We build handling equipment for chip makers. Customers with older lines need a bench-top-height workstation that sorts wafers between open cassettes, since moving them by hand costs scratches and mixed lots.

1. Six open cassettes, loaded by hand, all 150 mm or all 200 mm in one run. 25 slots to SEMI E1: pitch 4.76 mm, first slot 14.53 mm above the seat (150 mm); 6.35 and 25.4 mm (200 mm). A full cassette weighs up to 2 kg. Wafers are 0.675 and 0.725 mm thick.
2. Split, merge and order lots by the scribed ID, at 240 wafers an hour or more with every ID read. Set the notch within 0.5 degrees.
3. Touch wafers from behind only, grip them with at least three times their weight, and drain static from whatever touches them or their cassettes.
4. It stands in an open cleanroom under a 0.4 m/s downflow at 22 °C. The air must pass down through the work surface.
5. One standing operator loads from the front and sides. Cassette seats lie 750 to 1,000 mm above the floor. Allow 300 mm of vertical wafer travel, as some users will set carriers on risers.
6. At most 1.35 m wide, 1.25 m deep when stowed, 2.0 m high and 180 kg. It rolls into place and is then levelled.
7. Services: one 110 V, 10 A outlet; house vacuum, 40 to 50 kPa below the room, by 6 mm tube; network.
8. Screen up to 27 inch (VESA 100), keyboard and pointing device. A 100 N pull on the screen must not shift its support.
9. A stop button in reach, and motion that stops when it meets something.
10. Service without crawling underneath.
11. Twenty a year. A mid-priced product: clean, dependable handling comes before the lowest cost.
12. We have a general machine shop and an assembly room, with regular suppliers for sheet metal, castings, mouldings, extrusions, coatings, circuit boards and catalogue components.

**Design reasoning**

**Six cassettes around one arm**

The seats decide the layout. A straight row of six, at 220 mm each, takes 1,320 mm of the permitted 1,350. That leaves 6 mm between neighbours, no room for hands, and a long slide to keep clean. An even ring at 60 degrees is compact, but puts cassettes at the rear, out of the operator's reach, and leaves no sector for finding the notch.

I use an arc instead: seats at 28, 66.5 and 105 degrees either side of the front, around one fixed robot. The aligner stands at the rear right. With platforms 220 mm wide and 38.5 degrees apart, the inner edges would touch at a radius of 110 / tan 19.25° = 315 mm. I place them at 352 mm, which leaves about 24 mm between corners. Wafer centres then lie at radius 428 mm (150 mm) and 456 mm (200 mm).

**Reaching in a straight line**

The arm has two 181 mm links. Toothed belts couple the joints: 50 to 25 teeth at the elbow, 30 to 60 at the wrist. The elbow turns twice as far as the shoulder and the wrist half as far as the elbow, so the hand travels radially without turning. Motors in the joints would also do this, but they put weight on the arm and power cables through its joints. Both arm motors therefore ride on the lift carriage, under the deck.

At 76 degrees the wrist is at 2 × 181 × sin 76° = 351 mm. The wafer centre lies 143 mm further out, at 494 mm, against 456 needed. That 143 mm also keeps the forearm clear of the wafers: a 200 mm wafer's edge is 43 mm from the wrist, the forearm's end 36.5 mm.

The shoulder belt carries 12 N m / 39.8 mm = 302 N at rated torque. At the drive's 24 N m peak it would see 603 N, above the estimated 420 N it can bear. The drives are therefore set to stop at 5 N m.

**A hand between two wafers**

At 4.76 mm pitch, 4.085 mm is free between 150 mm wafers. The blade is 2.0 mm in all: a 0.4 mm skin, a 1.3 mm plate and pads 0.3 mm proud. About 1 mm remains above and below, less sag and cassette tolerances, still to be measured. Vacuum channels are milled into the plate and closed by the bonded skin. Both are black-anodised 6061 aluminium, and the pads are dissipative PEEK.

Each end has three pads with 8 mm recesses, 151 mm² together. At 40 kPa they hold 6.0 N; a 200 mm wafer weighs 0.52 N. The blade is double-ended, so the robot can exchange wafers at the aligner in one visit. A single end would need an extra trip. Beams between the fork tips map the slots.

**Lifting below the wafers**

The lift travels 340 mm on a 16 × 10 ball screw and a size 20 rail. A motor in line under the screw would add 136 mm to a screw that already fills the 588 mm between robot base and flange, so it stands beside the screw and drives it by belt. Rated thrust is 680 N; the whole robot, at an estimated 29 kg, weighs 285 N, and only part of it rises. A brake holds the lift when power drops. At its 2,000 N peak the drive could crush a hand, so it is set to stop at 400 N upward and 50 N downward. Upward, at least 115 N remain for friction and acceleration. Downward the weight helps, and both together press with at most 335 N, impact aside.

The robot stands on the frame, not on the deck, so hands leaning on the deck don't push on it directly. Its 286 mm rim hides the 278 mm deck opening and stands 3 mm clear. A fan draws the robot's air downward.

**A work surface that breathes**

The deck is 16 mm phenolic laminate with 25.4 mm holes at 38.1 mm pitch. Where no hole is left out, 35% is open, but over the whole deck only 13%, or 0.136 m². The floor pan's slots, at 0.072 m², throttle the air further, so most will spill over the deck's edge. Solid lands remain under posts and feet. A folded steel tray under the front holes keeps drips off the switchgear.

Each platform is a 6 mm aluminium plate on three stainless posts, whose threads level it. A full cassette's 20 N falls between them. Grooved locators take the cassette's H-bar, and a sensor in each sees it arrive.

**Notch and ID**

The aligner's chuck turns the wafer's rim over a line sensor, with a lamp above. A 20 to 60 tooth belt divides the stepper's motion by three: a 200-step motor gives 0.6 degrees a full step, so its board must microstep. The camera hangs on a rail that swings 17.25 degrees between stops for the two wafer sizes. One fixed camera would need a view that spans both rims, 25 mm apart, and would resolve the ID less finely; a motor for a change made once a run isn't worth its parts.

**Making twenty a year**

At this volume no piece pays for a mould or die of its own. The frame, gantry and reader rail are stock 40 mm aluminium profile, sawn and drilled. A welded steel frame would need machining after welding and new holes for every change. Plates, links and blocks are milled from 6061, with pocket corners rounded for the cutter. Round parts are turned, sheet parts laser-cut and folded or rolled, and the deck routed. Motors, drives, screw, rail, bearings, belts, switchgear and computer are bought.

**Holding the screen still**

The screen hangs from the upper two of three crossbars between two uprights. Its top edge stands up to 807 mm above the deck, so a 100 N pull there gives 81 N m. If the pull is at a corner, the nearer gusset takes up to 67 N m of it. If that gusset tips about its front edge, the hardest-pulled of its three foot screws sees about 420 N, little for an M8. These screws pass through the deck into the frame.

**Building it in reach**

1. Square the frame; fit floor pan, feet, castors and robot plate.
2. Fit the electrical plate, drip tray, computer and keyboard drawer.
3. Build the robot on the bench, with its cables and hoses.
4. Fit the deck, lower the robot through it onto two dowels and bolt it from above. Its three cover shells go in from the sides.
5. Fit aligner, gantry and stations.
6. Finish the wiring, test earth, stop circuit and vacuum, teach the positions, and close the panels.

**Check against the brief**

- Cassettes: six seats and reach met for both sizes; the locators' fit to be tested with the customers' cassettes.
- Rate: to be tested; I estimate 300 an hour with IDs. Splitting, merging and ordering: the software isn't in the model yet.
- Notch within 0.5 degrees: to be tested.
- Rear contact only: met; only pads and chuck touch wafers. Grip: over 11 times the wafer's weight at 40 kPa on blade and chuck, by calculation; leakage to be tested.
- Static: leads from platforms, chuck and blade to earth; resistance to be measured. The platforms' anodising insulates and must be masked under posts and cassettes. The deck is specified in its dissipative grade, though no earth path relies on it.
- Downflow through the deck: not shown; the floor pan needs exhaust fans, sized by calculation, and the flow is to be tested.
- Seat height: met, 872 mm. Loading from front and sides: met without the guard, as each platform overhangs the deck's edge. Vertical travel: met, 340 mm.
- Size: met without the guard; about 1,215 mm wide with the ioniser's cable, 1,103 deep with the drawer shut, 1,803 high.
- Mass: about 160 kg estimated without the guard; to be weighed.
- Levelling: met, by screw feet. Rolling: missed on an uneven floor, where two diagonal castors may carry nearly all, 80 kg each at 160 kg, and are rated for 60. The permitted 180 kg needs castors for at least 90.
- Supply: 8.2 A at the estimated 900 W peak if the power factor is near 1; to be tested. Below 0.82, likely with plain rectifier inputs, it passes 10 A and the drives need power-factor correction. Vacuum and network connections: met, by a 6 mm union and an RJ45 socket.
- Console: met, with a 27-inch VESA 100 screen, keyboard and trackball. Screen pull: foot screws calculated; sway and the grip of the tilt clamps to be tested.
- Stop buttons: provided at the front left and front right, each between two platforms and below them; reach past loaded cassettes to be tested. The left one alone would be about 1 m from the right-hand seats; the right one is within 0.45 m of their wafer centres. Stopping on contact: limits set for arm and lift, to be tested. Guarding: missed. This is the weakest point: no guard surrounds the arm, and even at its limit the lift can press with up to 400 N, enough to injure a hand. Before release, the arm needs an interlocked guard with the stop and start buttons and the trackball outside it. A risk assessment must confirm the guard and the limits, and the guard's room, weight and cost in loading time are still to be worked out. The model doesn't have the guard or the controls moved outside it.
- Service: met; switchgear and drives from the front, robot and computer from sides and rear.
- Twenty a year: processes suit it. Price: not costed. Clean, dependable handling: particles and the O-rings' life to be tested.

I accept three chores: the reader is swung and clamped by hand, the joints' vacuum O-rings wear and need renewal, and platforms need relevelling.

design.py (build123d, millimetres) builds the pieces and their assembly, and ends with product, the parts list, where each made piece names the folder of its shop programs. Its other words: bodies: what moves as one, the first standing still; joins: how the copies of a body hold; joints: a tree, each at 0 in the pose drawn; stops: copies that meet at the end of a range; couples: gears, screws, belts and cables; followers: pushed along until they touch; order: each copy with the way it comes from, and how far; show: about six seconds of the product at work; pushed: stays until it is moved on; carries: the load of its use; yearly: how many are made in a year; spec: the ratings, loads, sizes and flows of such a product; turn: leaves its place by turning; drives: what moves each axis; tools: tool points with their payload; unit: two parts of one bought reducer or screw; harnesses: wires and cables with their ends, holds and runs, cut to length. Part 1 of 8:

FILE: design.py
"""Six-station open-cassette wafer sorter for 150 and 200 mm wafers."""

import math
from contextlib import contextmanager
from functools import cache

from build123d import *


# Aluminium profile 40, slot 8
PROFILE, CORE_D = 40, 6.8
SLOT_W, SLOT_LIP, SLOT_ROOM, SLOT_DEEP = 8, 4.5, 20, 12.2
TIE_SUNK = 13  # head of a screw that draws a crossbar's end against another profile
THICK_LUG, THIN_LUG = 6, 2  # what the long and the short slot screws clamp

# Cabinet
DECK_Z, DECK_W, DECK_D, DECK_T, DECK_R = 760, 1016, 992, 16, 32
VENT_D, VENT_PITCH, VENT_X, VENT_Y, VENT_COLUMNS, VENT_ROWS = 25.4, 38.1, 43, -279, 9, 18
DECK_OPENING, CABLE_HOLE, GANTRY_HOLE, GANTRY_HOLE_AT = 278, 16, 40, (408, 418)
FRAME_W, FRAME_D = 960, 980
FRAME_LOW = 90
FRAME_TOP = DECK_Z - DECK_T
SPAN_X, SPAN_Y = FRAME_W - 2 * PROFILE, FRAME_D - 2 * PROFILE
POST_X, POST_Y = (FRAME_W - PROFILE) / 2, (FRAME_D - PROFILE) / 2
SILL_Z, LINTEL_Z = FRAME_LOW + PROFILE, FRAME_TOP - PROFILE
RAIL_LEVELS = (FRAME_LOW + PROFILE / 2, FRAME_TOP - PROFILE / 2)
BEARER_Y = 170  # crossbars under the deck and under the robot
BRACKET_W, BRACKET_HOLE = 22, 22
FOOT_PLATE, FOOT_PLATE_T, FOOT_IN, CASTOR_IN, FOOT_FIX = 140, 15, 38, 95, 90
FOOT_D, FOOT_T, FOOT_H, ANCHOR_OUT, ANCHOR_HOLE = 60, 4.5, 108, 70, 11
PAN_SEAM, PAN_LIP, PAN_VENT_X = 2, 16, 160  # the floor pan is in two halves, each of which passes between the castors
PANEL_T, PANEL_DEEP, PANEL_PROUD, PANEL_SIDE_GAP, PANEL_GAP = 2, 16, 8, 4, 1
PANEL_H = LINTEL_Z - SILL_Z - 2 * PANEL_GAP
PANEL_Z = (LINTEL_Z + SILL_Z) / 2
BLOCK_X, BLOCK_W, BLOCK_H, BLOCK_HOLE = 370, 20, 24, 15
BLOCK_NOSE = PROFILE / 2 + PANEL_PROUD - PANEL_T
PIN_D, PIN_L, PIN_HEAD_D, PIN_HEAD_T, PIN_SPIGOT, PIN_Z = 6, 10, 10, 2, 4, 34  # the front panel hangs on two pins
CATCH_H, CATCH_BODY_H, CATCH_SLOT, CATCH_FLARE, CATCH_LUG = 39, 25, 7, 2, 10
CATCH_FLOOR, PANEL_TILT, PANEL_LIFT = PIN_Z - PIN_D / 2, 10, 9  # unlatched, it leans out and is lifted off
FRONT_DEEP = 12  # as it leans, its folds clear the corner brackets
RATING_AT, RATING_W, RATING_H, RATING_T = (381, 722), 102, 25, 0.4
LATCH_X, LATCH_Z, LATCH_W, LATCH_H, LATCH_BODY_W, LATCH_BODY_H = 324, 654, 35, 86, 26, 76
LATCH_PIVOT, LATCH_GRIP = (0, -8, 31), PANEL_PROUD + (PROFILE - SLOT_W) / 2

# Keyboard drawer: 19 inch rack, 1U (IEC 60297)
RACK_W, RACK_H, RACK_HOLES_X, RACK_HOLES_Z = 482.6, 43.6, 465, 31.75
DRAWER_Z, DRAWER_W, DRAWER_FRONT_T, DRAWER_OUT = 681, 431, 3, 94
DRAWER_TRAVEL, DRAWER_BAY, TRAY_L, TRAY_T, TRAY_LOW = 305, 434, 288, 1.5, 20
SLIDE_L, SLIDE_H, SLIDE_T, SLIDE_SETBACK, SLIDE_HOLES = 400, 35, 12.7, 16, (30, 130, 230)
PALM_REST_H, KEYBOARD_Y, KEYBOARD_H, KEY_H = 28, 154, 24, 6  # drawn out, all keys lie before the trackball shelf
HANDLE_PITCH, HANDLE_OUT, HANDLE_D, HANDLE_UP = 127, 30, 8, 2
LOCK_X, LOCK_D, LOCK_L = 203, 10, 14.5
DRAWER_BRACKET_L = FRAME_D / 2 - BEARER_Y - PROFILE / 2 - THIN_LUG

# Trackball shelf and button plate
SHELF_W, SHELF_D, SHELF_T, SHELF_FLOOR, SHELF_RIM, SHELF_Y = 428, 131, 8, 4, 4, -455
SHELF_PITCH, SHELF_HOLE_Y, TRACKBALL_AT = 127, -24, (9, -564)
BUTTON_PLATE_AT, BUTTON_PLATE_W, BUTTON_PLATE_D, BUTTON_PLATE_T = (-396, -369), 102, 162, 3
STOP_PLATE_AT = (396, -328)  # a second stop button, for the right-hand seats
STOP_AT, START_AT, LAMP_AT = (0, 41), (-14, -33), (14, -37)
GUARD_D, GUARD_H, GUARD_FLOOR, STOP_TRAVEL = 92, 46, 2, 5

# Cassette stations; x runs outward from the platform's inner edge
STATION_ANGLES = [side * (28 + 38.5 * k) for side in (-1, 1) for k in range(3)]  # from the front
STATION_R, STATION_Z = 352, 872
PLATFORM_L, PLATFORM_W, PLATFORM_TAIL_W, PLATFORM_T = 240, 220, 184, 6
PLATFORM_TAPER, NOTCH_DEEP, NOTCH_W = (146, 180), 18, (124, 96)
LOCATOR_X, LOCATOR_W, LOCATOR_L, LOCATOR_H = (76, 104), 22, 110, 5  # H-bars of 150 and 200 mm cassettes (SEMI E1)
H_BAR_GROOVE, LOCATOR_FLOOR, LOCATOR_SUNK = 7, 2.5, 2.6  # the groove only flanks the bar: the cassette stands on the platform
GUIDE_AT, GUIDE_W, GUIDE_H = (160, 33), 22, 20
CORNER_AT, CORNER_L, CORNER_W, CORNER_H, CORNER_CHAMFER = (216, 66), 28, 44, 9, 4
WING_SLOT_W, WING_SLOT_L, WING_FLARE = 5, 18, 1.5  # takes a rear wing of the 200 mm cassette
GUIDE_SETTING, CORNER_SETTING, GUIDE_LUG = 2, 3, 10  # the blocks are set sideways to the cassettes, by so much each way
EDGE_STUD_X, EDGE_STUD_Y = (55, 134), 102
STATION_POSTS = [(140, 0), (43, -44), (43, 44)]
POST_D, POST_L, POST_FOOT_D, POST_FOOT_T, POST_STUD, POST_ROOT = 13, 89, 20, 4, 31, DECK_T - 0.5
POST_THREADS, POST_RELIEF = [(8, 20), (5, 13)], (6.2, 2)  # size and depth below and on top; relief of the foot's thread
BOND_THREAD, BONDED_POSTS = (4, 12), (2, 1, 2, 1, 2, 1)  # in the foot's lower end; the post of each station that takes its bonding lead
SENSOR_L, SENSOR_W, SENSOR_SUNK, STATION_CABLE_X, POST_TIE_Z = 10, 16, 0.5, 93, 815
STATION_CABLE_Y = (0, 32, 0, 0, -32, 0)  # clear of the crossbar under the deck

ROBOT_PLATE_W, ROBOT_PLATE_T, ROBOT_BASE_T, DOWEL_CIRCLE, EYE_BOLTS = 300, 12, 15, 170, 132
ROBOT_BOLTS, ROBOT_BOLT_ANGLES = 240, (50, 175, 230, 290)  # a key reaches them from above once the shells are off
ROBOT_Z = SILL_Z + ROBOT_PLATE_T
BASE_TOP = ROBOT_Z + ROBOT_BASE_T
CAN_D, SHELL_T, SHELL_ARC, SHELL_GAP = 267, 1.5, 119, 5
FLANGE_D, FLANGE_Z, FLANGE_T, DECK_GAP = 286, 745, 7, 3  # the rim stands clear of the deck, whose height strays by 1.6
FLANGE_SPIGOT = DECK_Z + DECK_GAP - FLANGE_Z
SKIRT_H, SKIRT_T, SHELL_LAP = 45, 6, 12  # the skirt lets the shells be short enough to pass between the frame's rails
SPINE_W, SPINE_T, SPINE_Y = 110, 20, 94
SPINE_L = FLANGE_Z - BASE_TOP
RAIL_LEDGE, RAIL_LEDGE_H = (10, 16), 2.5  # the guide rail is pushed against it
STAY_W, STAY_T = 40, 10
LIFT_RANGE, BUFFER_H = (-5, 335), 10
GUIDE_RAIL_L, GUIDE_RAIL_H, GUIDE_RAIL_PITCH, RUNNER_H, RUNNER_LEVELS = 580, 17.5, 60, 30, (215, 348)
RUNNER_L, GREASE_PORT_H, GREASE_THREAD, GREASE_OUT = 77.5, 24, (6, 5), 48  # the nipples stand out beside the lift bracket
CARRIAGE_TOP = FLANGE_Z - LIFT_RANGE[1] - BUFFER_H
CARRIAGE_LOW = BASE_TOP + BUFFER_H - LIFT_RANGE[0]
CARRIAGE_T, CARRIAGE_W, LIFT_BRACKET_T, MOTOR_PLATE_TOP = 15, 84, 12, 327
LEDGE_W, LEDGE_H, LEDGE_OUT = 18, 4, 2.5  # on the lift bracket; both plates bear on them
CARRIAGE_Y = SPINE_Y - RUNNER_H - LIFT_BRACKET_T
SCREW_AT, SCREW_LEAD, SCREW_Z = (84, 47), 10, 224
SCREW_FLOAT = 1.5  # room over the screw's upper bearing, which slides in the flange
LIFT_CENTRES, LIFT_BELT_Z, LIFT_MOUNT_H = 75, 172, 38
SCREW_STAND_W, LIFT_MOUNT_W, LIFT_MOUNT_LEG, LIFT_MOUNT_LEG_L = 60, 68, 10, 40  # the belt passes between the legs and the pulleys
LIFT_FOOT_X, LIFT_FOOT_L, LIFT_FOOT_T, LIFT_FOOT_W, BELT_SETTING = 38, 46, 8, 13, 2  # slots let a motor slide so far each way
KEY_W, KEY_L, KEY_SUNK = 3, 16, 1.8  # DIN 6885, in the ball screw's journal
LIFT_MOTOR_AT = (SCREW_AT[0], SCREW_AT[1] - LIFT_CENTRES)
LIFT_SERVO, ARM_SERVO = (60, 136, 0), (40, 82, -76)  # flange square, length, place of the flange
PINION_TEETH, WHEEL_TEETH, WHEEL_W, DRIVE_CENTRES = 20, 60, 17, 89.3  # HTD 5M, belt of 78 teeth
TURN_ANGLE, TURN_BELT_Z, REACH_ANGLE, REACH_BELT_Z = -138, 350, -78, 371
GEARHEAD_DROP, MOUNT_T, MOUNT_L, MOUNT_W, MOUNT_GAP, MOUNT_PITCH = 17, 6, 44, 72, 46, 60
CHAIN_ANGLE, CHAIN_R, CHAIN_W, CHAIN_H, CHAIN_BEND, CHAIN_LINK = 155, 96, 41, 19, 38, 26
CHAIN_MOVING_Z, CHAIN_FIXED_Z, CHAIN_LOOP_Z, CARRIER_T = MOTOR_PLATE_TOP, 495, 297, 5
CHAIN_END_L, CHAIN_END_T = 20, 3
CHAIN_LANES = {"power": 7, "signal": -7}
SOCKET_PLATE_T, SOCKET_L, SOCKET_BACK, SOCKET_LEVELS = 8, 14, 13, (200, 620)
COLUMN_D, COLUMN_BORE, COLUMN_TOP, COLUMN_BOLTS = 88, 60, 778, 76
ARM_SHAFT_LOW, ARM_SHAFT_HEAD, ARM_SHAFT_WAIST, ARM_SHAFT_BORE = 392, 54, 49, 28
TURN_SHAFT_BORE, TURN_HEAD_D, TURN_HEAD_SOCKET, TURN_HEAD_SPIGOT, LINER_WALL = 14, 38, 14, 5, 1
TURN_SHAFT_D, TURN_SHAFT_PLAY, TURN_HUB_D, TURN_HUB_H = 19, 0.02, 50, 10
HUB_CAP_W, HUB_CAP_OUT, HUB_CAP_GAP, HUB_CAP_PITCH = 42, 17, 1, 30
STOP_PIN_R, STOP_PIN_D, STOP_PIN_L, STOP_PIN_DROP, OVERTRAVEL = 30, 6, 40, 14, 3  # hard stops, so many degrees past the ranges
STOP_RING_D, STOP_RING_T, STOP_RING_SEAT, STOP_RING_BORE = 40, 4, 23, 20
FINGER_ANGLE, FINGER_R, FINGER_W, FINGER_SWING, FINGER_PIN_R = 250, 49, 10, 28.5, 42
COLUMN_BEARING, SHAFT_BEARING, JOINT_BEARING = (50, 65, 7), (20, 32, 7), (17, 26, 5)  # bore, outside, width
SCREW_BEARING, CHUCK_BEARING = (10, 26, 8), (10, 19, 5)
COLUMN_SPRING, SHAFT_SPRING = (64.5, 57, 0.7, 2.5), (25.6, 21.4, 0.3, 1.4)  # wave washers: outside, bore, thickness, fitted height
COLUMN_SPRING_FREE, SHAFT_SPRING_FREE = 5, 3.2  # they press with 120 and 40 N
LOW_BEARING_UP = 1  # the column's lower bearing floats so far over the carriage plate

# Arm
LINK, SHOULDER_D, ELBOW_D, LINK_WALL, LID_T = 181, 93, 73, 3, 2
UPPER_Z, UPPER_H, UPPER_FLOOR, TIE_POCKET = 780, 38, 6, 3
FORE_Z, FORE_H, FORE_FLOOR = 821, 29, 4
ARM_SHAFT_TOP = UPPER_Z + 1.5
TURN_RANGE, REACH_RANGE = 190, 76
SHOULDER_TEETH, SLEEVE_TEETH, ELBOW_TEETH, WRIST_TEETH = 50, 25, 30, 60
UPPER_PITCH, UPPER_BELT_W, FORE_PITCH, FORE_BELT_W = 5, 15, 3, 9  # the upper belt pulls 300 N at the drive's rated torque
UPPER_PULLEY_Z, UPPER_PULLEY_W, FORE_PULLEY_Z, FORE_PULLEY_W = 794, UPPER_BELT_W + 1, 833, FORE_BELT_W + 1
SHOULDER_FLANGE_D, SHOULDER_LUG, SLEEVE_COLLAR_D = 82, 6, 43
JOINT_SPAN, JOINT_FOOT_D, JOINT_BORE, JOINT_NUT_H = 29, 40, 5, 5
JOINT_FOOT_H, JOINT_FLAT, WIRE_WINDOW_W = 8, 16, 4
# Elbow and wrist are two-way rotary unions: between the bearings, three O-rings part two galleries
SEAL_BORE, SEAL_CORD, SEAL_GROOVE, SEAL_PITCH = 17.1, 1.5, (14.5, 2), 7  # O-ring 14 x 1.5, with vacuum grease
SEAL_LEVELS, GALLERY_LEVELS = [[JOINT_SPAN / 2 + k * SEAL_PITCH for k in steps] for steps in ((-1, 0, 1), (-0.5, 0.5))]
GALLERY_RELIEF = [(-2, SEAL_BORE), (-1, SEAL_BORE + 0.6), (1, SEAL_BORE + 0.6), (2, SEAL_BORE)]  # the rings pass a port's edge untouched
AIRWAY_D, AIRWAY_Y, AIRWAY_Z, PORT_RECESS, BARB_L, HOSE_ELBOW_Z = 2, 5, -4, (6.2, 0.8), 8, 4.5  # the recess takes an O-ring 4 x 1
SLEEVE_FLANGE_D, SLEEVE_PILOT, WRIST_NECK = 50, 32, 50
ELBOW_NECK, POST_WINDOW_ROOF, POST_MOUTH, POST_LINER_WALL = 15.5, 3, 1, 0.5
ELBOW_POST_TOP = FORE_PULLEY_Z + FORE_PULLEY_W - UPPER_PULLEY_Z
POST_THREAD_TOP, POST_THREAD_L = JOINT_SPAN + JOINT_NUT_H + 1, JOINT_NUT_H + 2.5
UPPER_IDLER, UPPER_ROLLER, UPPER_IDLER_FOOT = (98, 21.2), (10, 30, 9), 20  # place, bearing, diameter of the foot
FORE_IDLER, FORE_ROLLER, FORE_IDLER_FOOT = (112, 22.7), (10, 19, 5), 15
IDLER_THROW, IDLER_FLATS, IDLER_HEX_H, CLIP_GROOVE = 1.5, 8, 2.5, (9.6, 1.1)  # groove to DIN 471
HUB_D, HUB_Z, HUB_H = 62, 851, 19
WRIST_W, WRIST_L, WRIST_PLATE_T, WRIST_TOP, CLAMP_T = 56, 106, 3, 895, 5
BLADE_Z = HUB_Z + HUB_H + WRIST_PLATE_T
SKIN_T, BLADE_T, PAD_PROUD, PAD_D, CHANNEL_W, CHANNEL_DEEP = 0.4, 1.3, 0.3, 10, 3, 0.5  # 2.0 in all, for slots at 4.76
BLADE_TOP = BLADE_Z + SKIN_T + BLADE_T
BLADE_L, BLADE_W, BLADE_NECK, FORK_ROOT, FORK_END, FORK_GAP, TIP_W = 336, 116, 56, 114, 152, 46, 10
WAFER_X, PORT_X = 143, 20.5  # wafer centre and vacuum port, from the wrist; the forearm stays 6.5 short of a stack of 200 mm wafers
PADS = [(100, 0), (146, -37), (146, 37)]
PAD_SUNK, PAD_HOLE, BLADE_EYE = 0.4, 2, 20  # the leads rise through the eye
BEAM_AT, LEAD_GROOVE, LEAD_GROOVE_W, LEAD_GROOVE_DEEP = (161.5, 51.5), [(160, 53), (116, 53), (5, 3)], 2.5, 0.8
MAPPING_L, MAPPING_W, MAPPING_Y, MAPPING_SPACER_H = 46, 28, 30, 4

# Aligner; x runs along its box
ALIGNER_AT, ALIGNER_ANGLE, ALIGNER_L, ALIGNER_W, ALIGNER_Z, ALIGNER_H = (245, 328), -29, 250, 116, 775, 156
ALIGNER_PLATE_T, ALIGNER_END_T, ALIGNER_COVER_T = 8, 6, 1.5
ALIGNER_IN_L, ALIGNER_IN_W = ALIGNER_L - 2 * ALIGNER_END_T, ALIGNER_W - 2 * ALIGNER_COVER_T
CHUCK_X, CHUCK_D, CHUCK_UP, CHUCK_H, WELL_D = -20, 30, 8, 9, 50
HOUSING_L, CHUCK_CENTRES, CHUCK_BELT_DROP, STEPPER_DROP, SPINDLE_L, SPINDLE_BORE_L = 44, 60, 56, 73, 64, 40
CHUCK_PULLEY_W, STEPPER_W, STEPPER_PLATE_T, STEPPER_CLAMP_PITCH, BRUSH_T = 8, 42.3, 4, 68, 1.5
BRIDGE_X, BRIDGE_POST_X, BRIDGE_W, BRIDGE_GAP, BRIDGE_H, BRIDGE_NOSE = (12, 119), 103, 42, 16, 44, (10, 5)
EDGE_SENSOR_X = CHUCK_X + 82  # spans the rims of 150 and 200 mm wafers
LAMP_POCKET_DEEP, LAMP_LEAD_Z, ALIGNER_BOARD_L, ALIGNER_BOARD_W = 16, 24, 130, 80
BRIDGE_BORE_X = (BRIDGE_POST_X + BRIDGE_X[1]) / 2

# Gantry
GANTRY_Y, LEFT_UPRIGHT_L, CROSSBAR_LEVELS = 440, 738, (1181, 1319, 1478)
RIGHT_UPRIGHT_L = 1040  # upper end
GANTRY_FACE, GANTRY_BACK = GANTRY_Y - PROFILE / 2, GANTRY_Y + PROFILE / 2
GUSSET_L, GUSSET_W, GUSSET_FOOT, GUSSET_BRACE, GUSSET_HOLES = 160, 38, 8, 92, (30, 103, 138)  # the first hole lies under the brace
MONITOR_W, MONITOR_H, MONITOR_TILT, MONITOR_PIVOT = 614, 366, 10, (0, 395, 1384)
MONITOR_FACE, MONITOR_BACK, VESA = 68, 23, 100  # before the pivot; VESA MIS-D 100
BEZEL, CHIN, SCREEN_GAP, SCREEN_T, SCREEN_BED_W = 2.5, 19, 1.2, 1, 6
TILT_RANGE, TILT_ARM, TILT_W, TILT_T = (0, 15), 35, 130, 3
READER_PIVOT_X, READER_ANGLE, READER_RAIL_L, READER_RAIL_MID, READER_SPACER = 209, -23, 304, 41, 20
READER_SPACER_D, READER_TENON, READER_PIN_D, READER_PIN_R = 32, 3, 5, 10  # a pin in the rail's groove ends the swing
READER_SWING = round(2 * math.degrees(math.asin((SLOT_W - READER_PIN_D) / 2 / READER_PIN_R)), 2)  # from the mark of a 150 mm wafer to that of a 200
LONG_PLUG, SHORT_PLUG = 42, 30
READER_X, READER_W, READER_H, READER_DROP = 96, 62, 84, 19
TOWER_OUT, TOWER_Z, TOWER_POLE_D, TOWER_POLE_L, TOWER_D, TOWER_T = 60, 1361, 22, 256, 50, THICK_LUG
TOWER_BASE_H, TOWER_LAMP_H = 60, 40
IONISER_Z, IONISER_W, IONISER_T, IONISER_H, IONISER_AXIS = 926, 35, 26, 153, 16

# Electrics; on the plate x runs to the right and y up from the floor
ELECTRIC_W, DIN_X, DIN_Y, DIN_L, DIN_H = 800, 150, 534, 250, 7.5
DRIP_W, DRIP_D, DRIP_T, DRIP_Z, DRIP_LIP, DRIP_BACK = 744, 130, 1.5, 712, 20, 26  # roofs the switchgear under the deck's holes
RISING_TIES, DROP_TIE_Y = {"low": 240, "middle": 394, "high": 540}, 600  # on the back of the plate
DUCT_W, DUCT_H, DUCT_PITCH, TOP_DUCT_Y, TOP_DUCT_L, MAIN_DUCT_Y, MAIN_DUCT_L = 40, 60, 15, 638, 540, 430, 660
RISER_L = TOP_DUCT_Y - MAIN_DUCT_Y - DUCT_W
BUSH_HOLE, SIDE_BUSH_X, TOP_BUSH_X, DATA_BUSH_X, LOW_BUSH_Y = 40, 362, 305, 170, 170
TERMINAL_X, TERMINAL_W, EARTH_TERMINALS, TERMINALS = 40, 5.2, 4, 34
DRIVE_X, DEVICE_Y, FILTER_AT, FILTER_L, IO_X, MANIFOLD_X = (-300, -240, -180), 300, (-82, 345), 85, 70, 260
HANDS, STATION_LANE, IO_PLUG_PITCH, IO_ROW_Y = {"left": -1, "right": 1}, 365, 22, 24
IO_SOCKET_X = {"J1": -55, "J2": -25, "J3": 35}  # supply and console, gantry, robot and aligner
MAINS_LANE, CONTROL_LANE = 28, 45  # heights over the plate, in the ducts
LIFT_DRIVE_DEEP, ARM_DRIVE_DEEP, VALVE_X = 170, 135, (-35, 0, 35)
COMPUTER_AT, SERVICE_X, SERVICE_Z, SERVICE_W = (-255, 320), 240, 200, 220
INLET_X, MAIN_SWITCH_X, NETWORK_X, BULKHEAD_X = -62, 0, 46, 76
INLET_FITTING, VACUUM_FILTER, ROBOT_PORT = (13, 20), (12, 40), (8, 13)  # diameter, height
INLET_THREAD, GALLERY_Z = 10, 12  # M10 x 1
ORIFICE = 0.6  # before each valve: its switch, set to 30 kPa, sees 19 with the pads open and 45 with a wafer
CABLE_TRAY_W, CABLE_TRAY_L, LANE_PITCH, TIE_PITCH, TIE_ROWS, TIE_MOUNT_PITCH = 100, 2 * BEARER_Y - PROFILE, 24, 105, 3, 140
INTERLOCK_X, PANEL_TAB_Z, BOARD_T, SPACER_H, STATION_SPACER_H = -370, 260, 1.6, 6, 3
TAB_W, TAB_T, TAB_H, TAB_SPAN, RING_T, M4_NUT_H = 6.3, 0.8, 11, 18, 0.8, 3.2  # flat tabs to DIN 46244
TOOTHED_WASHER = (8, 4.3, 0.5)  # DIN 6797 A
EARTH_RINGS = [THIN_LUG + TOOTHED_WASHER[2] + M4_NUT_H + k * (RING_T + M4_NUT_H) for k in range(2)]  # along the stud: each has a nut of its own

# Standard parts
CLEAR = {2: 2.4, 2.5: 2.9, 3: 3.4, 4: 4.5, 5: 5.5, 6: 6.6, 8: 9}
PITCH = {2: 0.4, 2.5: 0.45, 3: 0.5, 4: 0.7, 5: 0.8, 6: 1, 8: 1.25, 10: 1.5, 12: 1.75}
CAP_HEAD = {2: 3.8, 2.5: 4.5, 3: 5.5, 4: 7, 5: 8.5, 6: 10, 8: 13}
COUNTERBORE = {3: 6.5, 4: 8, 5: 9.5, 6: 11, 8: 15}
WASHER = {4: (9, 4.3, 0.8), 5: (10, 5.3, 1), 6: (12, 6.4, 1.6)}  # ISO 7089: outside, bore, thickness
BUTTON_HEAD = {3: 5.7, 4: 7.6, 5: 9.5, 6: 10.5, 8: 14}
CLINCH, CLINCH_SHANK = {3: (4.2, 6.3, 1.5), 4: (5.4, 7.9, 2), 6: (8.7, 11, 4)}, 0.9  # self-clinching nuts: hole, outside, height
PRESS, LIGHT_PRESS, RIBS, SQUEEZE = 0.02, 0.01, 0.08, 0.6  # interference of a dowel or large bearing, a small bearing, a ribbed peg, and a rubber bush
SLIP, BRAZE_GAP, GLUE_GAP = 0.03, 0.1, 0.06  # clearance of a spigot, of a brazed socket, and of a bonded one
HTD = {3: (0.38, 0.8, 2), 5: (0.57, 1.17, 3.2)}  # by pitch: land under the pitch line, back over it, groove diameter
GROOVE_SUNK = {3: 0.25, 5: 0.55}  # by pitch: the groove's centre under the tips

HIGH = (Align.CENTER, Align.CENTER, Align.MAX)
UP, DOWN, RIGHT, LEFT, BACK, FRONT = (0, 0, 1), (0, 0, -1), (1, 0, 0), (-1, 0, 0), (0, 1, 0), (0, -1, 0)
CUT, BOTH = Mode.SUBTRACT, (-1, 1)


# ---------------------------------------------------------------- features

def on(x, y, z, out=UP, along=None):
    """A place on a face: its z points out of the face."""
    return Location(Plane((x, y, z), x_dir=along or (BACK if out[0] else RIGHT), z_dir=out))


def each(frames, places):
    """Every place in every frame."""
    frames, places = ([v] if isinstance(v, Location) else v for v in (frames, places))
    return [frame * place for frame in frames for place in places]


def lifted(places, by):
    return each(places, Pos(0, 0, by))


def opposite(places, through=0):
    """The same holes from the other side: on the mating face, or on the far face of a plate."""
    return each(places, on(0, 0, -through, DOWN))


def ring(circle, count, start=0, z=0, out=UP):
    return [Rot(0, 0, start + 360 * k / count) * on(circle / 2, 0, z, out) for k in range(count)]


def grid(dx, dy, z=0, out=UP):
    """Four places on a rectangle, or two if one side is nil."""
    return [on(x, y, z, out) for x in sorted({-dx / 2, dx / 2}) for y in sorted({-dy / 2, dy / 2})]


def block(x, y, z, mode=Mode.ADD):
    """A box; each size is (from, to), or a width about the origin."""
    spans = [sorted(v) if isinstance(v, tuple) else (-v / 2, v / 2) for v in (x, y, z)]
    with Locations(tuple((a + b) / 2 for a, b in spans)):
        Box(*(b - a for a, b in spans), mode=mode)


def disc(d, z0, z1, mode=Mode.ADD):
    with Locations((0, 0, (z0 + z1) / 2)):
        Cylinder(d / 2, abs(z1 - z0), mode=mode)


def pad(w, d, r, z0, z1, at=(0, 0), mode=Mode.ADD):
    """A plate or pocket with round corners."""
    with BuildSketch(Plane.XY.offset(z0)) as shape:
        with Locations(at):
            RectangleRounded(w, d, r)
    extrude(shape.sketch, z1 - z0, mode=mode)


def hexagon(flats, z0, z1, mode=Mode.ADD):
    with BuildSketch(Plane.XY.offset(z0)) as shape:
        RegularPolygon(flats / 2, 6, major_radius=False)
    extrude(shape.sketch, z1 - z0, mode=mode)


def outline(points, plane=Plane.XY):
    """A flat face through the points, looking along the plane's normal."""
    turn = sum(a[0] * b[1] - a[1] * b[0] for a, b in zip(points, points[1:] + points[:1]))
    return plane * Face(Wire.make_polygon(points if turn > 0 else points[::-1]))


def mirrored(points):
    """Half an outline, completed about the x axis."""
    return points + [(x, -y) for x, y in points[::-1] if y]


def folded(points, t, plane, inside=1):
    """Section of a sheet along its middle line, bent with an inside radius of so many thicknesses."""
    with BuildSketch(plane) as section:
        with BuildLine():
            FilletPolyline(*points, radius=(inside + 0.5) * t)
        trace(line_width=t)
    return section.sketch


def drill(places, d, depth):
    with Locations(places):
        Cylinder(d / 2, depth, align=HIGH, mode=CUT)


def counterbore(places, m, sunk, depth):
    drill(places, CLEAR[m], depth)
    drill(places, COUNTERBORE[m], sunk)


def countersink(places, m, depth):
    drill(places, CLEAR[m], depth)
    with Locations(places):
        Cone(m / 2, 1.12 * m, 0.62 * m, align=HIGH, mode=CUT)


def slots(places, length, width, depth):
    with BuildSketch() as slot:
        SlotOverall(length, width)
    extrude([place * slot.face() for place in places], -depth, mode=CUT)


def lead_in(piece, size, *rims):
    """Chamfers round edges about the z axis; each is (diameter, height)."""
    rounds = [e for e in piece.edges().filter_by(GeomType.CIRCLE) if math.hypot(e.arc_center.X, e.arc_center.Y) < 0.01]
    chamfer([e for e in rounds for d, z in rims if abs(2 * e.radius - d) < 0.15 and abs(e.arc_center.Z - z) < 0.01], size)


def channel(points, width):
    """Adds a groove's outline along the points to the sketch."""
    for a, b in zip(points, points[1:]):
        SlotCenterPoint((Vector(a) + Vector(b)) / 2, b, width)


def pitch_d(teeth, pitch):
    return teeth * pitch / math.pi


def toothed(teeth, pitch, z0, z1, phase=0):
    """The rim of an HTD pulley."""
    land, _, groove = HTD[pitch]
    tip = pitch_d(teeth, pitch) / 2 - land
    with BuildSketch(Plane.XY.offset(z0)) as rim:
        Circle(tip)
        with PolarLocations(tip - GROOVE_SUNK[pitch], teeth, 360 * phase / teeth):
            Circle(groove / 2, mode=CUT)
    extrude(rim.sketch, z1 - z0)


# ---------------------------------------------------------------- frames of the modules, and hole patterns

# A side of the cabinet: x along it, y outward from the frame's face
FRONT_SIDE, RIGHT_SIDE, REAR_SIDE, LEFT_SIDE = [Rot(0, 0, a) * Pos(0, w / 2) for a, w in ((180, FRAME_D), (-90, FRAME_W), (0, FRAME_D), (90, FRAME_W))]
SIDES = [(REAR_SIDE, SPAN_X), (LEFT_SIDE, SPAN_Y), (FRONT_SIDE, SPAN_X), (RIGHT_SIDE, SPAN_Y)]
CORNERS = [Pos(x * POST_X, y * POST_Y) * Rot(0, 0, 90 * k) for k, (x, y) in enumerate(((1, 1), (-1, 1), (-1, -1), (1, -1)))]
STATIONS = [Rot(0, 0, a - 90) * Pos(STATION_R, 0) for a in STATION_ANGLES]
ALIGNER = Pos(*ALIGNER_AT) * Rot(0, 0, ALIGNER_ANGLE)
GUSSETS = [Pos(s * POST_X, GANTRY_FACE) * Rot(0, 0, -90) for s in BOTH]
TURN_DRIVE, REACH_DRIVE = [Rot(0, 0, a) * Pos(DRIVE_CENTRES, 0) for a in (TURN_ANGLE, REACH_ANGLE)]
LIFT_SCREW, LIFT_MOTOR = [Pos(*at) * Rot(0, 0, 90) for at in (SCREW_AT, LIFT_MOTOR_AT)]
CHAIN = Rot(0, 0, CHAIN_ANGLE) * Pos(CHAIN_R, 0)
CHAIN_OUT = CHAIN_BEND + CHAIN_H / 2
STAYS = [CHAIN * Pos(0, -CHAIN_OUT - STAY_T / 2), Rot(0, 0, (TURN_ANGLE + REACH_ANGLE) / 2 + 90) * Pos(0, -125)]
BOTH_ENDS = [Rot(0, 0, 0), Rot(0, 0, 180)]

TIE_HOLES = [on(0, 0, s * (FRAME_W / 2 - TIE_SUNK), (0, 0, s)) for s in BOTH]
SIDE_RAIL_HOLES = [on(0, PROFILE / 2, s * BEARER_Y, BACK) for s in BOTH]
BRACKET_HOLES = [on(BRACKET_HOLE, 0, 0), on(0, 0, BRACKET_HOLE, RIGHT, UP)]
FOOT_HOLES = [on(-FOOT_FIX, 0, 0, DOWN), on(0, -FOOT_FIX, 0, DOWN, BACK)]
PAN_HOLES = [hole for side, _ in SIDES for x in (-260, 260) if (hole := side * on(x, -PROFILE / 2, 0, DOWN)).position.X > 0]
PANEL_HOLES = [on(x * BLOCK_X, 0, z * (PANEL_H / 2 + PANEL_GAP - BLOCK_HOLE), BACK) for z in BOTH for x in BOTH]
PANEL_PINS = [on(s * BLOCK_X, 0, SILL_Z + PIN_Z - PANEL_Z, BACK) for s in BOTH]
LATCH_BOLT = on(0, -LATCH_GRIP - 2, LATCH_PIVOT[2] - 3, DOWN)
RACK_HOLES = [on(0, 0, s * RACK_HOLES_Z / 2, FRONT) for s in BOTH]
DRAWER_REAR_HOLES = [on(14, DRAWER_BRACKET_L, s * 12, BACK) for s in BOTH]
HANDLE_HOLES = [on(s * HANDLE_PITCH / 2, 0, HANDLE_UP, BACK) for s in BOTH]
SHELF_HOLES = [on((k - 1.5) * SHELF_PITCH, SHELF_HOLE_Y, 0) for k in range(4)]
BUTTON_PLATE_HOLES = grid(BUTTON_PLATE_W - 18, BUTTON_PLATE_D - 18)
STOP_PLATE_HOLES = grid(BUTTON_PLATE_W - 18, BUTTON_PLATE_W - 18)
POST_HOLES = [on(x, y, 0) for x, y in STATION_POSTS]
LOCATORS = [Pos(x, 0) for x in LOCATOR_X]
LOCATOR_HOLES = grid(0, 80)
GUIDES = [Pos(GUIDE_AT[0], s * GUIDE_AT[1]) for s in BOTH]
CORNER_BLOCKS = [Pos(CORNER_AT[0], s * CORNER_AT[1]) for s in BOTH]
CORNER_HOLES = [on(0, s * 13, 0, DOWN, BACK) for s in BOTH]
EDGE_STUDS = [on(x, s * EDGE_STUD_Y, 0) for x in EDGE_STUD_X for s in BOTH]
STATION_CABLES = [station * Pos(STATION_CABLE_X, y) for station, y in zip(STATIONS, STATION_CABLE_Y)]
STATION_BOARD = Pos(sum(LOCATOR_X) / 2, 0)
STATION_BOARD_HOLES = grid(0, 36, 0, DOWN)
ROBOT_PLATE_HOLES = grid(240, 2 * BEARER_Y)
ROBOT_HOLES, ROBOT_DOWELS = [Rot(0, 0, a) * on(ROBOT_BOLTS / 2, 0, 0) for a in ROBOT_BOLT_ANGLES], ring(DOWEL_CIRCLE, 2, 10)
EYE_BOLT_HOLES = ring(EYE_BOLTS, 2, 90, FLANGE_SPIGOT + FLANGE_T)
SPINE_HOLES = [on(x, SPINE_T / 2, 0) for x in (-40, 0, 40)]
SPINE_DOWELS = [on(s * 20, SPINE_T / 2, 0) for s in BOTH]
STAY_HOLES = grid(24, 0)
SPINE_TOP_HOLES = [on(x, SPINE_T, SPINE_L + 7, BACK) for x in (-20, 0, 20)]
STAY_TOP_HOLES = [on(s * 12, -STAY_T / 2, SPINE_L + 7, FRONT) for s in BOTH]
TENON = 14  # spine and stays reach into the flange
SHELL_ANGLES = {"Front": (270, (-50, 50)), "Left": (150, (-5, 50)), "Right": (30, (-50, 5))}  # each shell's middle, and its screws from there
SHELLS = {name: Rot(0, 0, middle) for name, (middle, _) in SHELL_ANGLES.items()}
SHELL_HOLES = {name: [Rot(0, 0, a) * on(CAN_D / 2, 0, 0, RIGHT) for a in angles] for name, (_, angles) in SHELL_ANGLES.items()}
CAN_HOLES = [SHELLS[name] * hole for name, holes in SHELL_HOLES.items() for hole in holes]
SHELL_LEVELS = (BASE_TOP - 5, FLANGE_Z - SKIRT_H + SHELL_LAP / 2)
SKIRT_COVER = Rot(0, 0, 90)  # closes the skirt where the flats behind the spine cut it
SKIRT_COVER_HOLES = [Rot(0, 0, s * 55) * on(CAN_D / 2, 0, -8, RIGHT) for s in BOTH]
GUIDE_RAIL_HOLES = [on((k - 4.5) * GUIDE_RAIL_PITCH, 0, 0) for k in range(10)]
GUIDE_RAIL = on(0, 0, SPINE_L / 2, FRONT, UP)
RUNNER_HOLES, GREASE_PORT = grid(36, 32), on(RUNNER_L / 2, 0, GREASE_PORT_H, RIGHT)
CARRIAGE_HOLES = [on(s * x, CARRIAGE_Y, -CARRIAGE_T / 2, BACK) for x in (34.5, 22) for s in BOTH]
MOTOR_PLATE_HOLES = CARRIAGE_HOLES[:2]
LIFT_BRACKET_HOLES = each(Pos(0, 0, CARRIAGE_TOP), CARRIAGE_HOLES) + each(Pos(0, 0, MOTOR_PLATE_TOP), MOTOR_PLATE_HOLES)
SCREW_STAND_HOLES = grid(28, SCREW_STAND_W - LIFT_MOUNT_LEG, 0, DOWN)
LIFT_MOUNT_HOLES = [on(x * LIFT_FOOT_X, y * (LIFT_MOUNT_W - LIFT_FOOT_W) / 2, 0, UP, (x, 0, 0)) for x, y in ((1, -1), (1, 1), (-1, 1))]
SCREW_KEY = on(0, SCREW_BEARING[0] / 2, LIFT_BELT_Z - SCREW_Z, BACK, UP)
SUPPORT_HOLES, LIFT_MOTOR_HOLES, GEARHEAD_HOLES, BALL_NUT_HOLES = ring(44, 4, 45), ring(70, 4, 45), ring(50, 4, 45, 0, DOWN), ring(38, 4, 45, 0, DOWN)
MOUNT_HOLES = grid(0, MOUNT_PITCH)
FAN_HOLES = grid(50, 50)
BRAKE_LEAD = on(0, LIFT_SERVO[0] / 2, -52, BACK)
TOP_BUFFER, LOW_BUFFER = on(52, 26, 0), on(0, CARRIAGE_Y + LIFT_BRACKET_T / 2, 0)
CHAIN_HOLES = [on(s * 10.5, 0, -CHAIN_LINK / 2, BACK) for s in BOTH]
CARRIER, CARRIER_HOLES = CHAIN * Pos(0, CHAIN_OUT + 1), [on(s * 10.5, 0, -CARRIAGE_T / 2, FRONT) for s in BOTH]
SOCKET_PLATES = [Pos(STAY_W / 2 - 2, STAY_T / 2, z - BASE_TOP) for z in SOCKET_LEVELS]  # on the first stay: lift, arm
SOCKET_PLATE_HOLES = [on(-SOCKET_PLATE_T / 2, 0, s * 22, FRONT) for s in BOTH]
ROBOT_SOCKETS, ROBOT_PORTS = [on(0, 22, s * 17, RIGHT) for s in BOTH], [on(0, 22 + s * 9, 46, RIGHT) for s in BOTH]
COLUMN_HOLES, COLUMN_DOWELS = ring(COLUMN_BOLTS, 6, 30, 0, DOWN), ring(COLUMN_BOLTS, 2, 0, 0, DOWN)
STOP_RING = Rot(0, 0, FINGER_ANGLE)
FINGER_PINS = [STOP_RING * Rot(0, 0, s * (FINGER_SWING + math.degrees(math.asin((FINGER_W + STOP_PIN_D) / 2 / FINGER_PIN_R)))) * Pos(FINGER_PIN_R, 0) for s in BOTH]
STOP_PIN_ANGLE = FINGER_ANGLE - 90  # in the pulleys' frame, opposite the ring's finger
STOP_PIN = Rot(0, 0, STOP_PIN_ANGLE) * Pos(STOP_PIN_R, 0)
ARM_HOLES, REACH_PULLEY_HOLES, SHOULDER_HOLES, SLEEVE_HOLES = ring(43, 6), ring(40, 4, 45, 0, DOWN), ring(31, 6), ring(41, 4, 45)
JOINT_HOLES = ring(30, 3, 0, 0, DOWN)
POST_INLETS = [on(-JOINT_FLAT, s * AIRWAY_Y, AIRWAY_Z, LEFT) for s in BOTH]
POST_PLUGS = [on(0, s * AIRWAY_Y, -JOINT_FOOT_H, DOWN) for s in BOTH]
JOINT_PORTS = [on(0, s * PORT_X, 0) for s in BOTH]
WRIST_HOLES, COVER_HOLES, MAPPING_HOLES = grid(32, 32), grid(36, WRIST_L - 7, 0, DOWN), grid(36, 0)
MAPPING_BOARD, BLADE_PORTS = Pos(0, MAPPING_Y), [Pos(s * PORT_X, 0) for s in (1, -1)]
ALIGNER_FEET, ALIGNER_CABLE = grid(200, 80), on(95, 0, 0)
DECK_CABLES = STATION_CABLES + [ALIGNER * ALIGNER_CABLE]
ALIGNER_END_HOLES = [on(s * ALIGNER_IN_L / 2, y, 0, (s, 0, 0)) for s in BOTH for y in (-40, 40)]
ALIGNER_COVER_X = (-100, 0, 100)
ALIGNER_COVER_HOLES = [on(x, s * ALIGNER_IN_W / 2, 0, (0, s, 0)) for s in BOTH for x in ALIGNER_COVER_X]
ALIGNER_LEVELS = (ALIGNER_PLATE_T / 2, ALIGNER_H - STEPPER_DROP - ALIGNER_PLATE_T / 2, ALIGNER_H - ALIGNER_PLATE_T / 2)
HOUSING_HOLES, STEPPER_HOLES, ALIGNER_BOARD_HOLES = ring(60, 3, 60, 0, DOWN), grid(31, 31), grid(120, 70)
STEPPER_CLAMPS, BRUSH_HOLES = grid(0, STEPPER_CLAMP_PITCH), [on(0, y, 0) for y in (-35, -45)]
BRIDGE_HOLES = each(Pos((BRIDGE_POST_X + BRIDGE_X[1]) / 2, 0), grid(0, 28, 0, DOWN))
OPTIC_HOLES = grid(0, 24, 0, DOWN)
GUSSET_FOOT_HOLES, GUSSET_BACK_HOLES = [on(v, 0, 0) for v in GUSSET_HOLES], [on(0, 0, v, RIGHT, UP) for v in GUSSET_HOLES]
TILT_BACK = GANTRY_FACE - MONITOR_PIVOT[1]
TILT_HOLES = [on(s * 40, TILT_BACK, z - MONITOR_PIVOT[2], FRONT) for s in BOTH for z in CROSSBAR_LEVELS[1:]]
VESA_HOLES = each(on(0, -MONITOR_BACK, 0, BACK), grid(VESA, VESA))
PIVOT_HOLES, TILT_CLAMP_HOLES = [[on(s * TILT_W / 2, 0, z, (s, 0, 0)) for s in BOTH] for z in (0, TILT_ARM)]
READER_HOLES = [on(s * 12, READER_W / 2, -25, BACK) for s in BOTH]
READER = Pos(0, -PROFILE / 2 - THICK_LUG - READER_W / 2, -READER_DROP)
READER_PIVOT_HOLE, READER_PIVOT_SUNK = on(PROFILE / 2, 0, -READER_RAIL_MID, RIGHT), 15
READER_SOCKETS = [on(-5, -6, 0), on(10, 6, 0)]
TOWER_HOLES = [on(0, 0, z, RIGHT, UP) for z in (-65, -23)]  # either side of the crossbar's screw
IONISER_HOLES = [on(0, 0, z, RIGHT, UP) for z in (20, IONISER_H - 20)]
ELECTRIC_HOLES = [on(x, z, 0) for x in (-350, 0, 350) for z in RAIL_LEVELS]
DIN_HOLES = grid(DIN_L - 30, 0)
DUCT_HOLES = {length: [on(k * (length / 2 - 15), 0, 0) for k in (-1, 0, 1)] for length in (TOP_DUCT_L, MAIN_DUCT_L, RISER_L)}
DRIVE_HOLES, FILTER_HOLES, MANIFOLD_HOLES = grid(0, 156), grid(100, 0), grid(108, 0)
IO_HOLES = grid(150, 90) + [on(5, IO_ROW_Y, 0)]
VALVE_HOLES = [on(0, y, 0) for y in (-13, 13)]
COMPUTER_HOLES, COMPUTER_SHELF_HOLES = grid(140, 246), grid(160, POST_Y - BEARER_Y)
COMPUTER_PORTS = [on(90, 84 - 24 * k, 40, RIGHT) for k in range(8)]
CABLE_TRAY_HOLES = [on(x * LANE_PITCH, y * CABLE_TRAY_L / 2, -PROFILE / 2, (0, -y, 0)) for y in BOTH for x in BOTH]
ROBOT_TAB = on(110, -146, ROBOT_PLATE_T)
SERVICE_HOLES = grid(160, 0)
SERVICE_FACE = on(0, PROFILE / 2 + PANEL_PROUD - PANEL_DEEP - 1, SERVICE_Z - SILL_Z, BACK, LEFT)
INLET_HOLES, MAIN_SWITCH_HOLES, EARTH_STUD = grid(40, 0), grid(36, 36), SERVICE_FACE * Pos(INLET_X, -38)
INLET_PINS = {"L": (7, -2), "N": (-7, -2), "PE": (0, 2)}
MAIN_SWITCH_CLAMPS = [on(0, s * 22.5, -20, (0, s, 0)) for s in BOTH]
MONITOR_PORTS = [on(x, -34, 70, DOWN) for x in (110, 145)]


# ---------------------------------------------------------------- standard parts

@cache
def make_cap_screw(m, length):
    with BuildPart() as screw:
        disc(CAP_HEAD[m], 0, m)
        chamfer(screw.edges().sort_by(Axis.Z)[-1], 0.08 * m)
        disc(m, -length, 0)
        hexagon(0.8 * m, 0.45 * m, m, CUT)
    return screw.part


@cache
def make_button_screw(m, length):
    r, h = BUTTON_HEAD[m] / 2, 0.55 * m
    with BuildPart() as screw:
        revolve(outline([(0, h), (0, -length), (m / 2, -length), (m / 2, 0), (r, 0), (r, 0.15 * h), (0.8 * r, 0.6 * h), (0.42 * r, h)], Plane.XZ))
        hexagon(0.6 * m, 0.4 * h, h, CUT)
    return screw.part


@cache
def make_sunk_screw(m, length):
    with BuildPart() as screw:
        Cone(m / 2, 1.12 * m, 0.62 * m, align=HIGH)
        disc(m, -length, 0)
        hexagon(0.62 * m, -0.44 * m, 0, CUT)
    return screw.part


def make_hex_screw(m, length):
    with BuildPart() as screw:
        hexagon(1.75 * m, 0, 0.7 * m)
        disc(m, -length, 0)
    return screw.part


def make_set_screw(m, length):
    with BuildPart() as screw:
        disc(m, -length, 0)
        hexagon(m / 2, -0.4 * m, 0, CUT)
    return screw.part


def make_nut(m, flats, height):
    with BuildPart() as nut:
        disc(1.15 * flats, 0, height)
        chamfer(nut.edges().filter_by(GeomType.CIRCLE), min(0.07 * flats, height / 4))
        hexagon(flats, 0, height, Mode.INTERSECT)
        disc(m, 0, height, CUT)
    return nut.part


def make_self_locking_nut(m, flats, height):
    hex_height = 0.8 * m
    body = make_nut(m, flats, hex_height)
    with BuildPart() as nut:
        add(body)
        with Locations((0, 0, height)):
            Cone(flats / 2 - 0.2, flats / 2 - 0.7, height - hex_height, align=HIGH)  # the collar round the nylon ring
        disc(m, 0, height, CUT)
    return nut.part


def make_clinch_nut(m):
    hole, outside, height = CLINCH[m]
    with BuildPart() as nut:
        disc(outside, 0, height)
        disc(hole, -CLINCH_SHANK, 0)
        disc(m, -CLINCH_SHANK, height, CUT)
    return nut.part


def make_lock_nut(m, outside, height):
    with BuildPart() as nut:
        disc(m + 2.8, 0, 1)  # bears on the inner ring only
        disc(outside, 1, height)
        disc(m, 0, height, CUT)
        with PolarLocations(outside / 2, 4):
            block(4, 4, (0, height), CUT)
    return nut.part


def make_sleeve(outside, bore, length):
    with BuildPart() as sleeve:
        disc(outside, 0, length)
        if bore:
            disc(bore, 0, length, CUT)
    return sleeve.part


def make_toothed_washer(outside, bore, t):
    with BuildPart() as washer:
        disc(outside, 0, t)
        disc(bore, 0, t, CUT)
        with PolarLocations(outside / 2, 8):
            block(2, 1, (0, t), CUT)
    return washer.part


def make_wave_washer(outside, bore, t, height):
    """Three waves, drawn at the fitted height."""
    turns, wave = [math.radians(10 * k) for k in range(36)], (height - t) / 2
    rims = [Edge.make_spline([(d / 2 * math.cos(a), d / 2 * math.sin(a), wave + wave * math.cos(3 * a)) for a in turns], periodic=True) for d in (bore, outside)]
    with BuildPart() as washer:
        extrude(Face.make_surface_from_curves(*rims), t, dir=UP)
    return washer.part


def make_parallel_key():
    with BuildPart() as key:
        with BuildSketch():
            SlotOverall(KEY_L, KEY_W)
        extrude(amount=KEY_W)
    return key.part


def make_inner_ring(bore, outside, width):
    return make_sleeve(bore + 0.32 * (outside - bore), bore, width)


def make_outer_ring(bore, outside, width):
    return make_sleeve(outside, bore + 0.32 * (outside - bore) + 0.1, width)


def make_slot_nut(m):
    section = mirrored([(1.2, 3.9), (0, 3.9), (0, 6.75), (-4, 6.75), (-6.4, 4.35)])
    with BuildPart() as nut:
        extrude(outline([(y, z) for z, y in section], Plane.YZ), 11, both=True)
        disc(m, -7, 2, CUT)
    return nut.part


def make_dowel(d, length):
    with BuildPart() as pin:
        disc(d, 0, length)
        lead_in(pin, 0.1 * d, (d, 0), (d, length))
    return pin.part

def make_circlip():
    bore = CLIP_GROOVE[0]
    with BuildPart() as clip:
        with BuildSketch():
            with Locations((0, -0.4)):
                Circle(bore / 2 + 1.4)
            with Locations([(s * 2.2, 6.2) for s in BOTH]):
                Circle(1.7)
                Circle(0.75, mode=CUT)
            Circle(bore / 2, mode=CUT)
            with Locations((0, bore / 2)):
                Rectangle(1.2, bore, mode=CUT)
        extrude(amount=1)
    return clip.part


def make_shoulder_screw(d, shoulder, m, head):
    with BuildPart() as screw:
        disc(m, -9, 0)
        disc(d, 0, shoulder)
        disc(head, shoulder, shoulder + m - 0.5)
        hexagon(d / 2, shoulder + 2.5, shoulder + m, CUT)
    return screw.part


def make_belt(pitch, width, first, second, centres, idler=None, roller=None):
    """An endless HTD belt round a pulley of `first` teeth at the origin and one of `second` teeth on the x axis.

    An idler at (x, y), and its twin at (x, -y), bear on its back; `roller` gives the sizes of their bearings.
    """
    land, back, _ = HTD[pitch]
    wheels = [(Vector(), pitch_d(first, pitch) / 2), (Vector(centres, 0), pitch_d(second, pitch) / 2)]
    if idler:
        wheels.insert(1, (Vector(idler), -roller[1] / 2 - back))
    runs = [math.atan2((b - a).Y, (b - a).X) + math.acos((r - q) / (b - a).length) for (a, r), (b, q) in zip(wheels, wheels[1:])]
    normals = [math.pi, *runs, 0]
    knots = [(centre.X, centre.Y, r, angle) for k, (centre, r) in enumerate(wheels) for angle in normals[k:k + 2]]

    def between(a, b, part, h=0):
        """A point between two knots, h outside the pitch line."""
        x, y, r, angle = (u + (v - u) * part for u, v in zip(a, b))
        return x + (r + h) * math.cos(angle), y + (r + h) * math.sin(angle)

    spans = [(a, b, abs(a[2] * (b[3] - a[3])) or math.dist(between(a, b, 0), between(a, b, 1))) for a, b in zip(knots, knots[1:])]
    length = 2 * sum(span for _, _, span in spans)
    teeth = round(length / pitch)

    def point(s, h):
        """So far along the pitch line from behind the first pulley."""
        s = (s + length / 2) % length - length / 2
        way = abs(s)
        for a, b, span in spans:
            if way <= span:
                break
            way -= span
        x, y = between(a, b, way / span, h)
        return x, math.copysign(y, s)

    tooth = [(-0.28, 0), (-0.15, 0.36), (0.15, 0.36), (0.28, 0)]
    inside = [point(k * length / teeth + u * pitch, 0.02 - land - deep * pitch) for k in range(teeth) for u, deep in tooth]
    with BuildPart() as belt:
        with BuildSketch():
            with BuildLine():
                for k, (a, b, _) in enumerate(spans):
                    start, middle, finish = (between(a, b, part, back) for part in (0, 0.5, 1))
                    Line(start, finish) if k % 2 else ThreePointArc(start, middle, finish)
                mirror(about=Plane.XZ)
            make_face()
            add(outline(inside), mode=CUT)
        extrude(amount=width / 2, both=True)
    return belt.part


# ---------------------------------------------------------------- frame and panels

def slot_outline():
    """The groove in a profile's +x face."""
    face = PROFILE / 2
    return mirrored([(face, SLOT_W / 2), (face - SLOT_LIP, SLOT_W / 2), (face - SLOT_LIP, SLOT_ROOM / 2), (face - 7, SLOT_ROOM / 2), (face - SLOT_DEEP, 4.8)])


@cache
def profile_section(closed=False):
    """Profile 40 x 40 with four grooves, or with its +y face closed."""
    with BuildSketch() as section:
        RectangleRounded(PROFILE, PROFILE, 4)
        with PolarLocations(0, 4):
            add(outline(slot_outline()), mode=CUT)
        if closed:
            with Locations((0, PROFILE / 2 - 1)):
                Rectangle(SLOT_W, 2)
        with GridLocations(30, 30, 2, 2):
            RectangleRounded(6, 6, 2, mode=CUT)
        Circle(CORE_D / 2, mode=CUT)
    return section.sketch


def tap_ends(length):
    drill([on(0, 0, s * length / 2, (0, 0, s)) for s in BOTH], 8, 24)


def make_corner_post():
    length = FRAME_TOP - FRAME_LOW
    with BuildPart() as post:
        with BuildSketch():
            with Locations((-PROFILE / 2, -PROFILE / 2)):
                Circle(PROFILE)
            Rectangle(PROFILE, PROFILE, mode=Mode.INTERSECT)
            with PolarLocations(0, 2, 180, 180):
                add(outline(slot_outline()), mode=CUT)
            with Locations((-15, -15)):
                RectangleRounded(6, 6, 2, mode=CUT)
            Circle(CORE_D / 2, mode=CUT)
        extrude(amount=length / 2, both=True)
        tap_ends(length)
    return post.part


def make_long_rail():
    with BuildPart() as rail:
        extrude(profile_section(True), SPAN_X / 2, both=True)
    return rail.part


def make_side_rail():
    with BuildPart() as rail:
        extrude(profile_section(True), SPAN_Y / 2, both=True)
        counterbore(SIDE_RAIL_HOLES, 8, TIE_SUNK, PROFILE)
    return rail.part


def make_crossbar():
    with BuildPart() as bar:
        extrude(profile_section(), SPAN_X / 2, both=True)
        tap_ends(SPAN_X)
    return bar.part
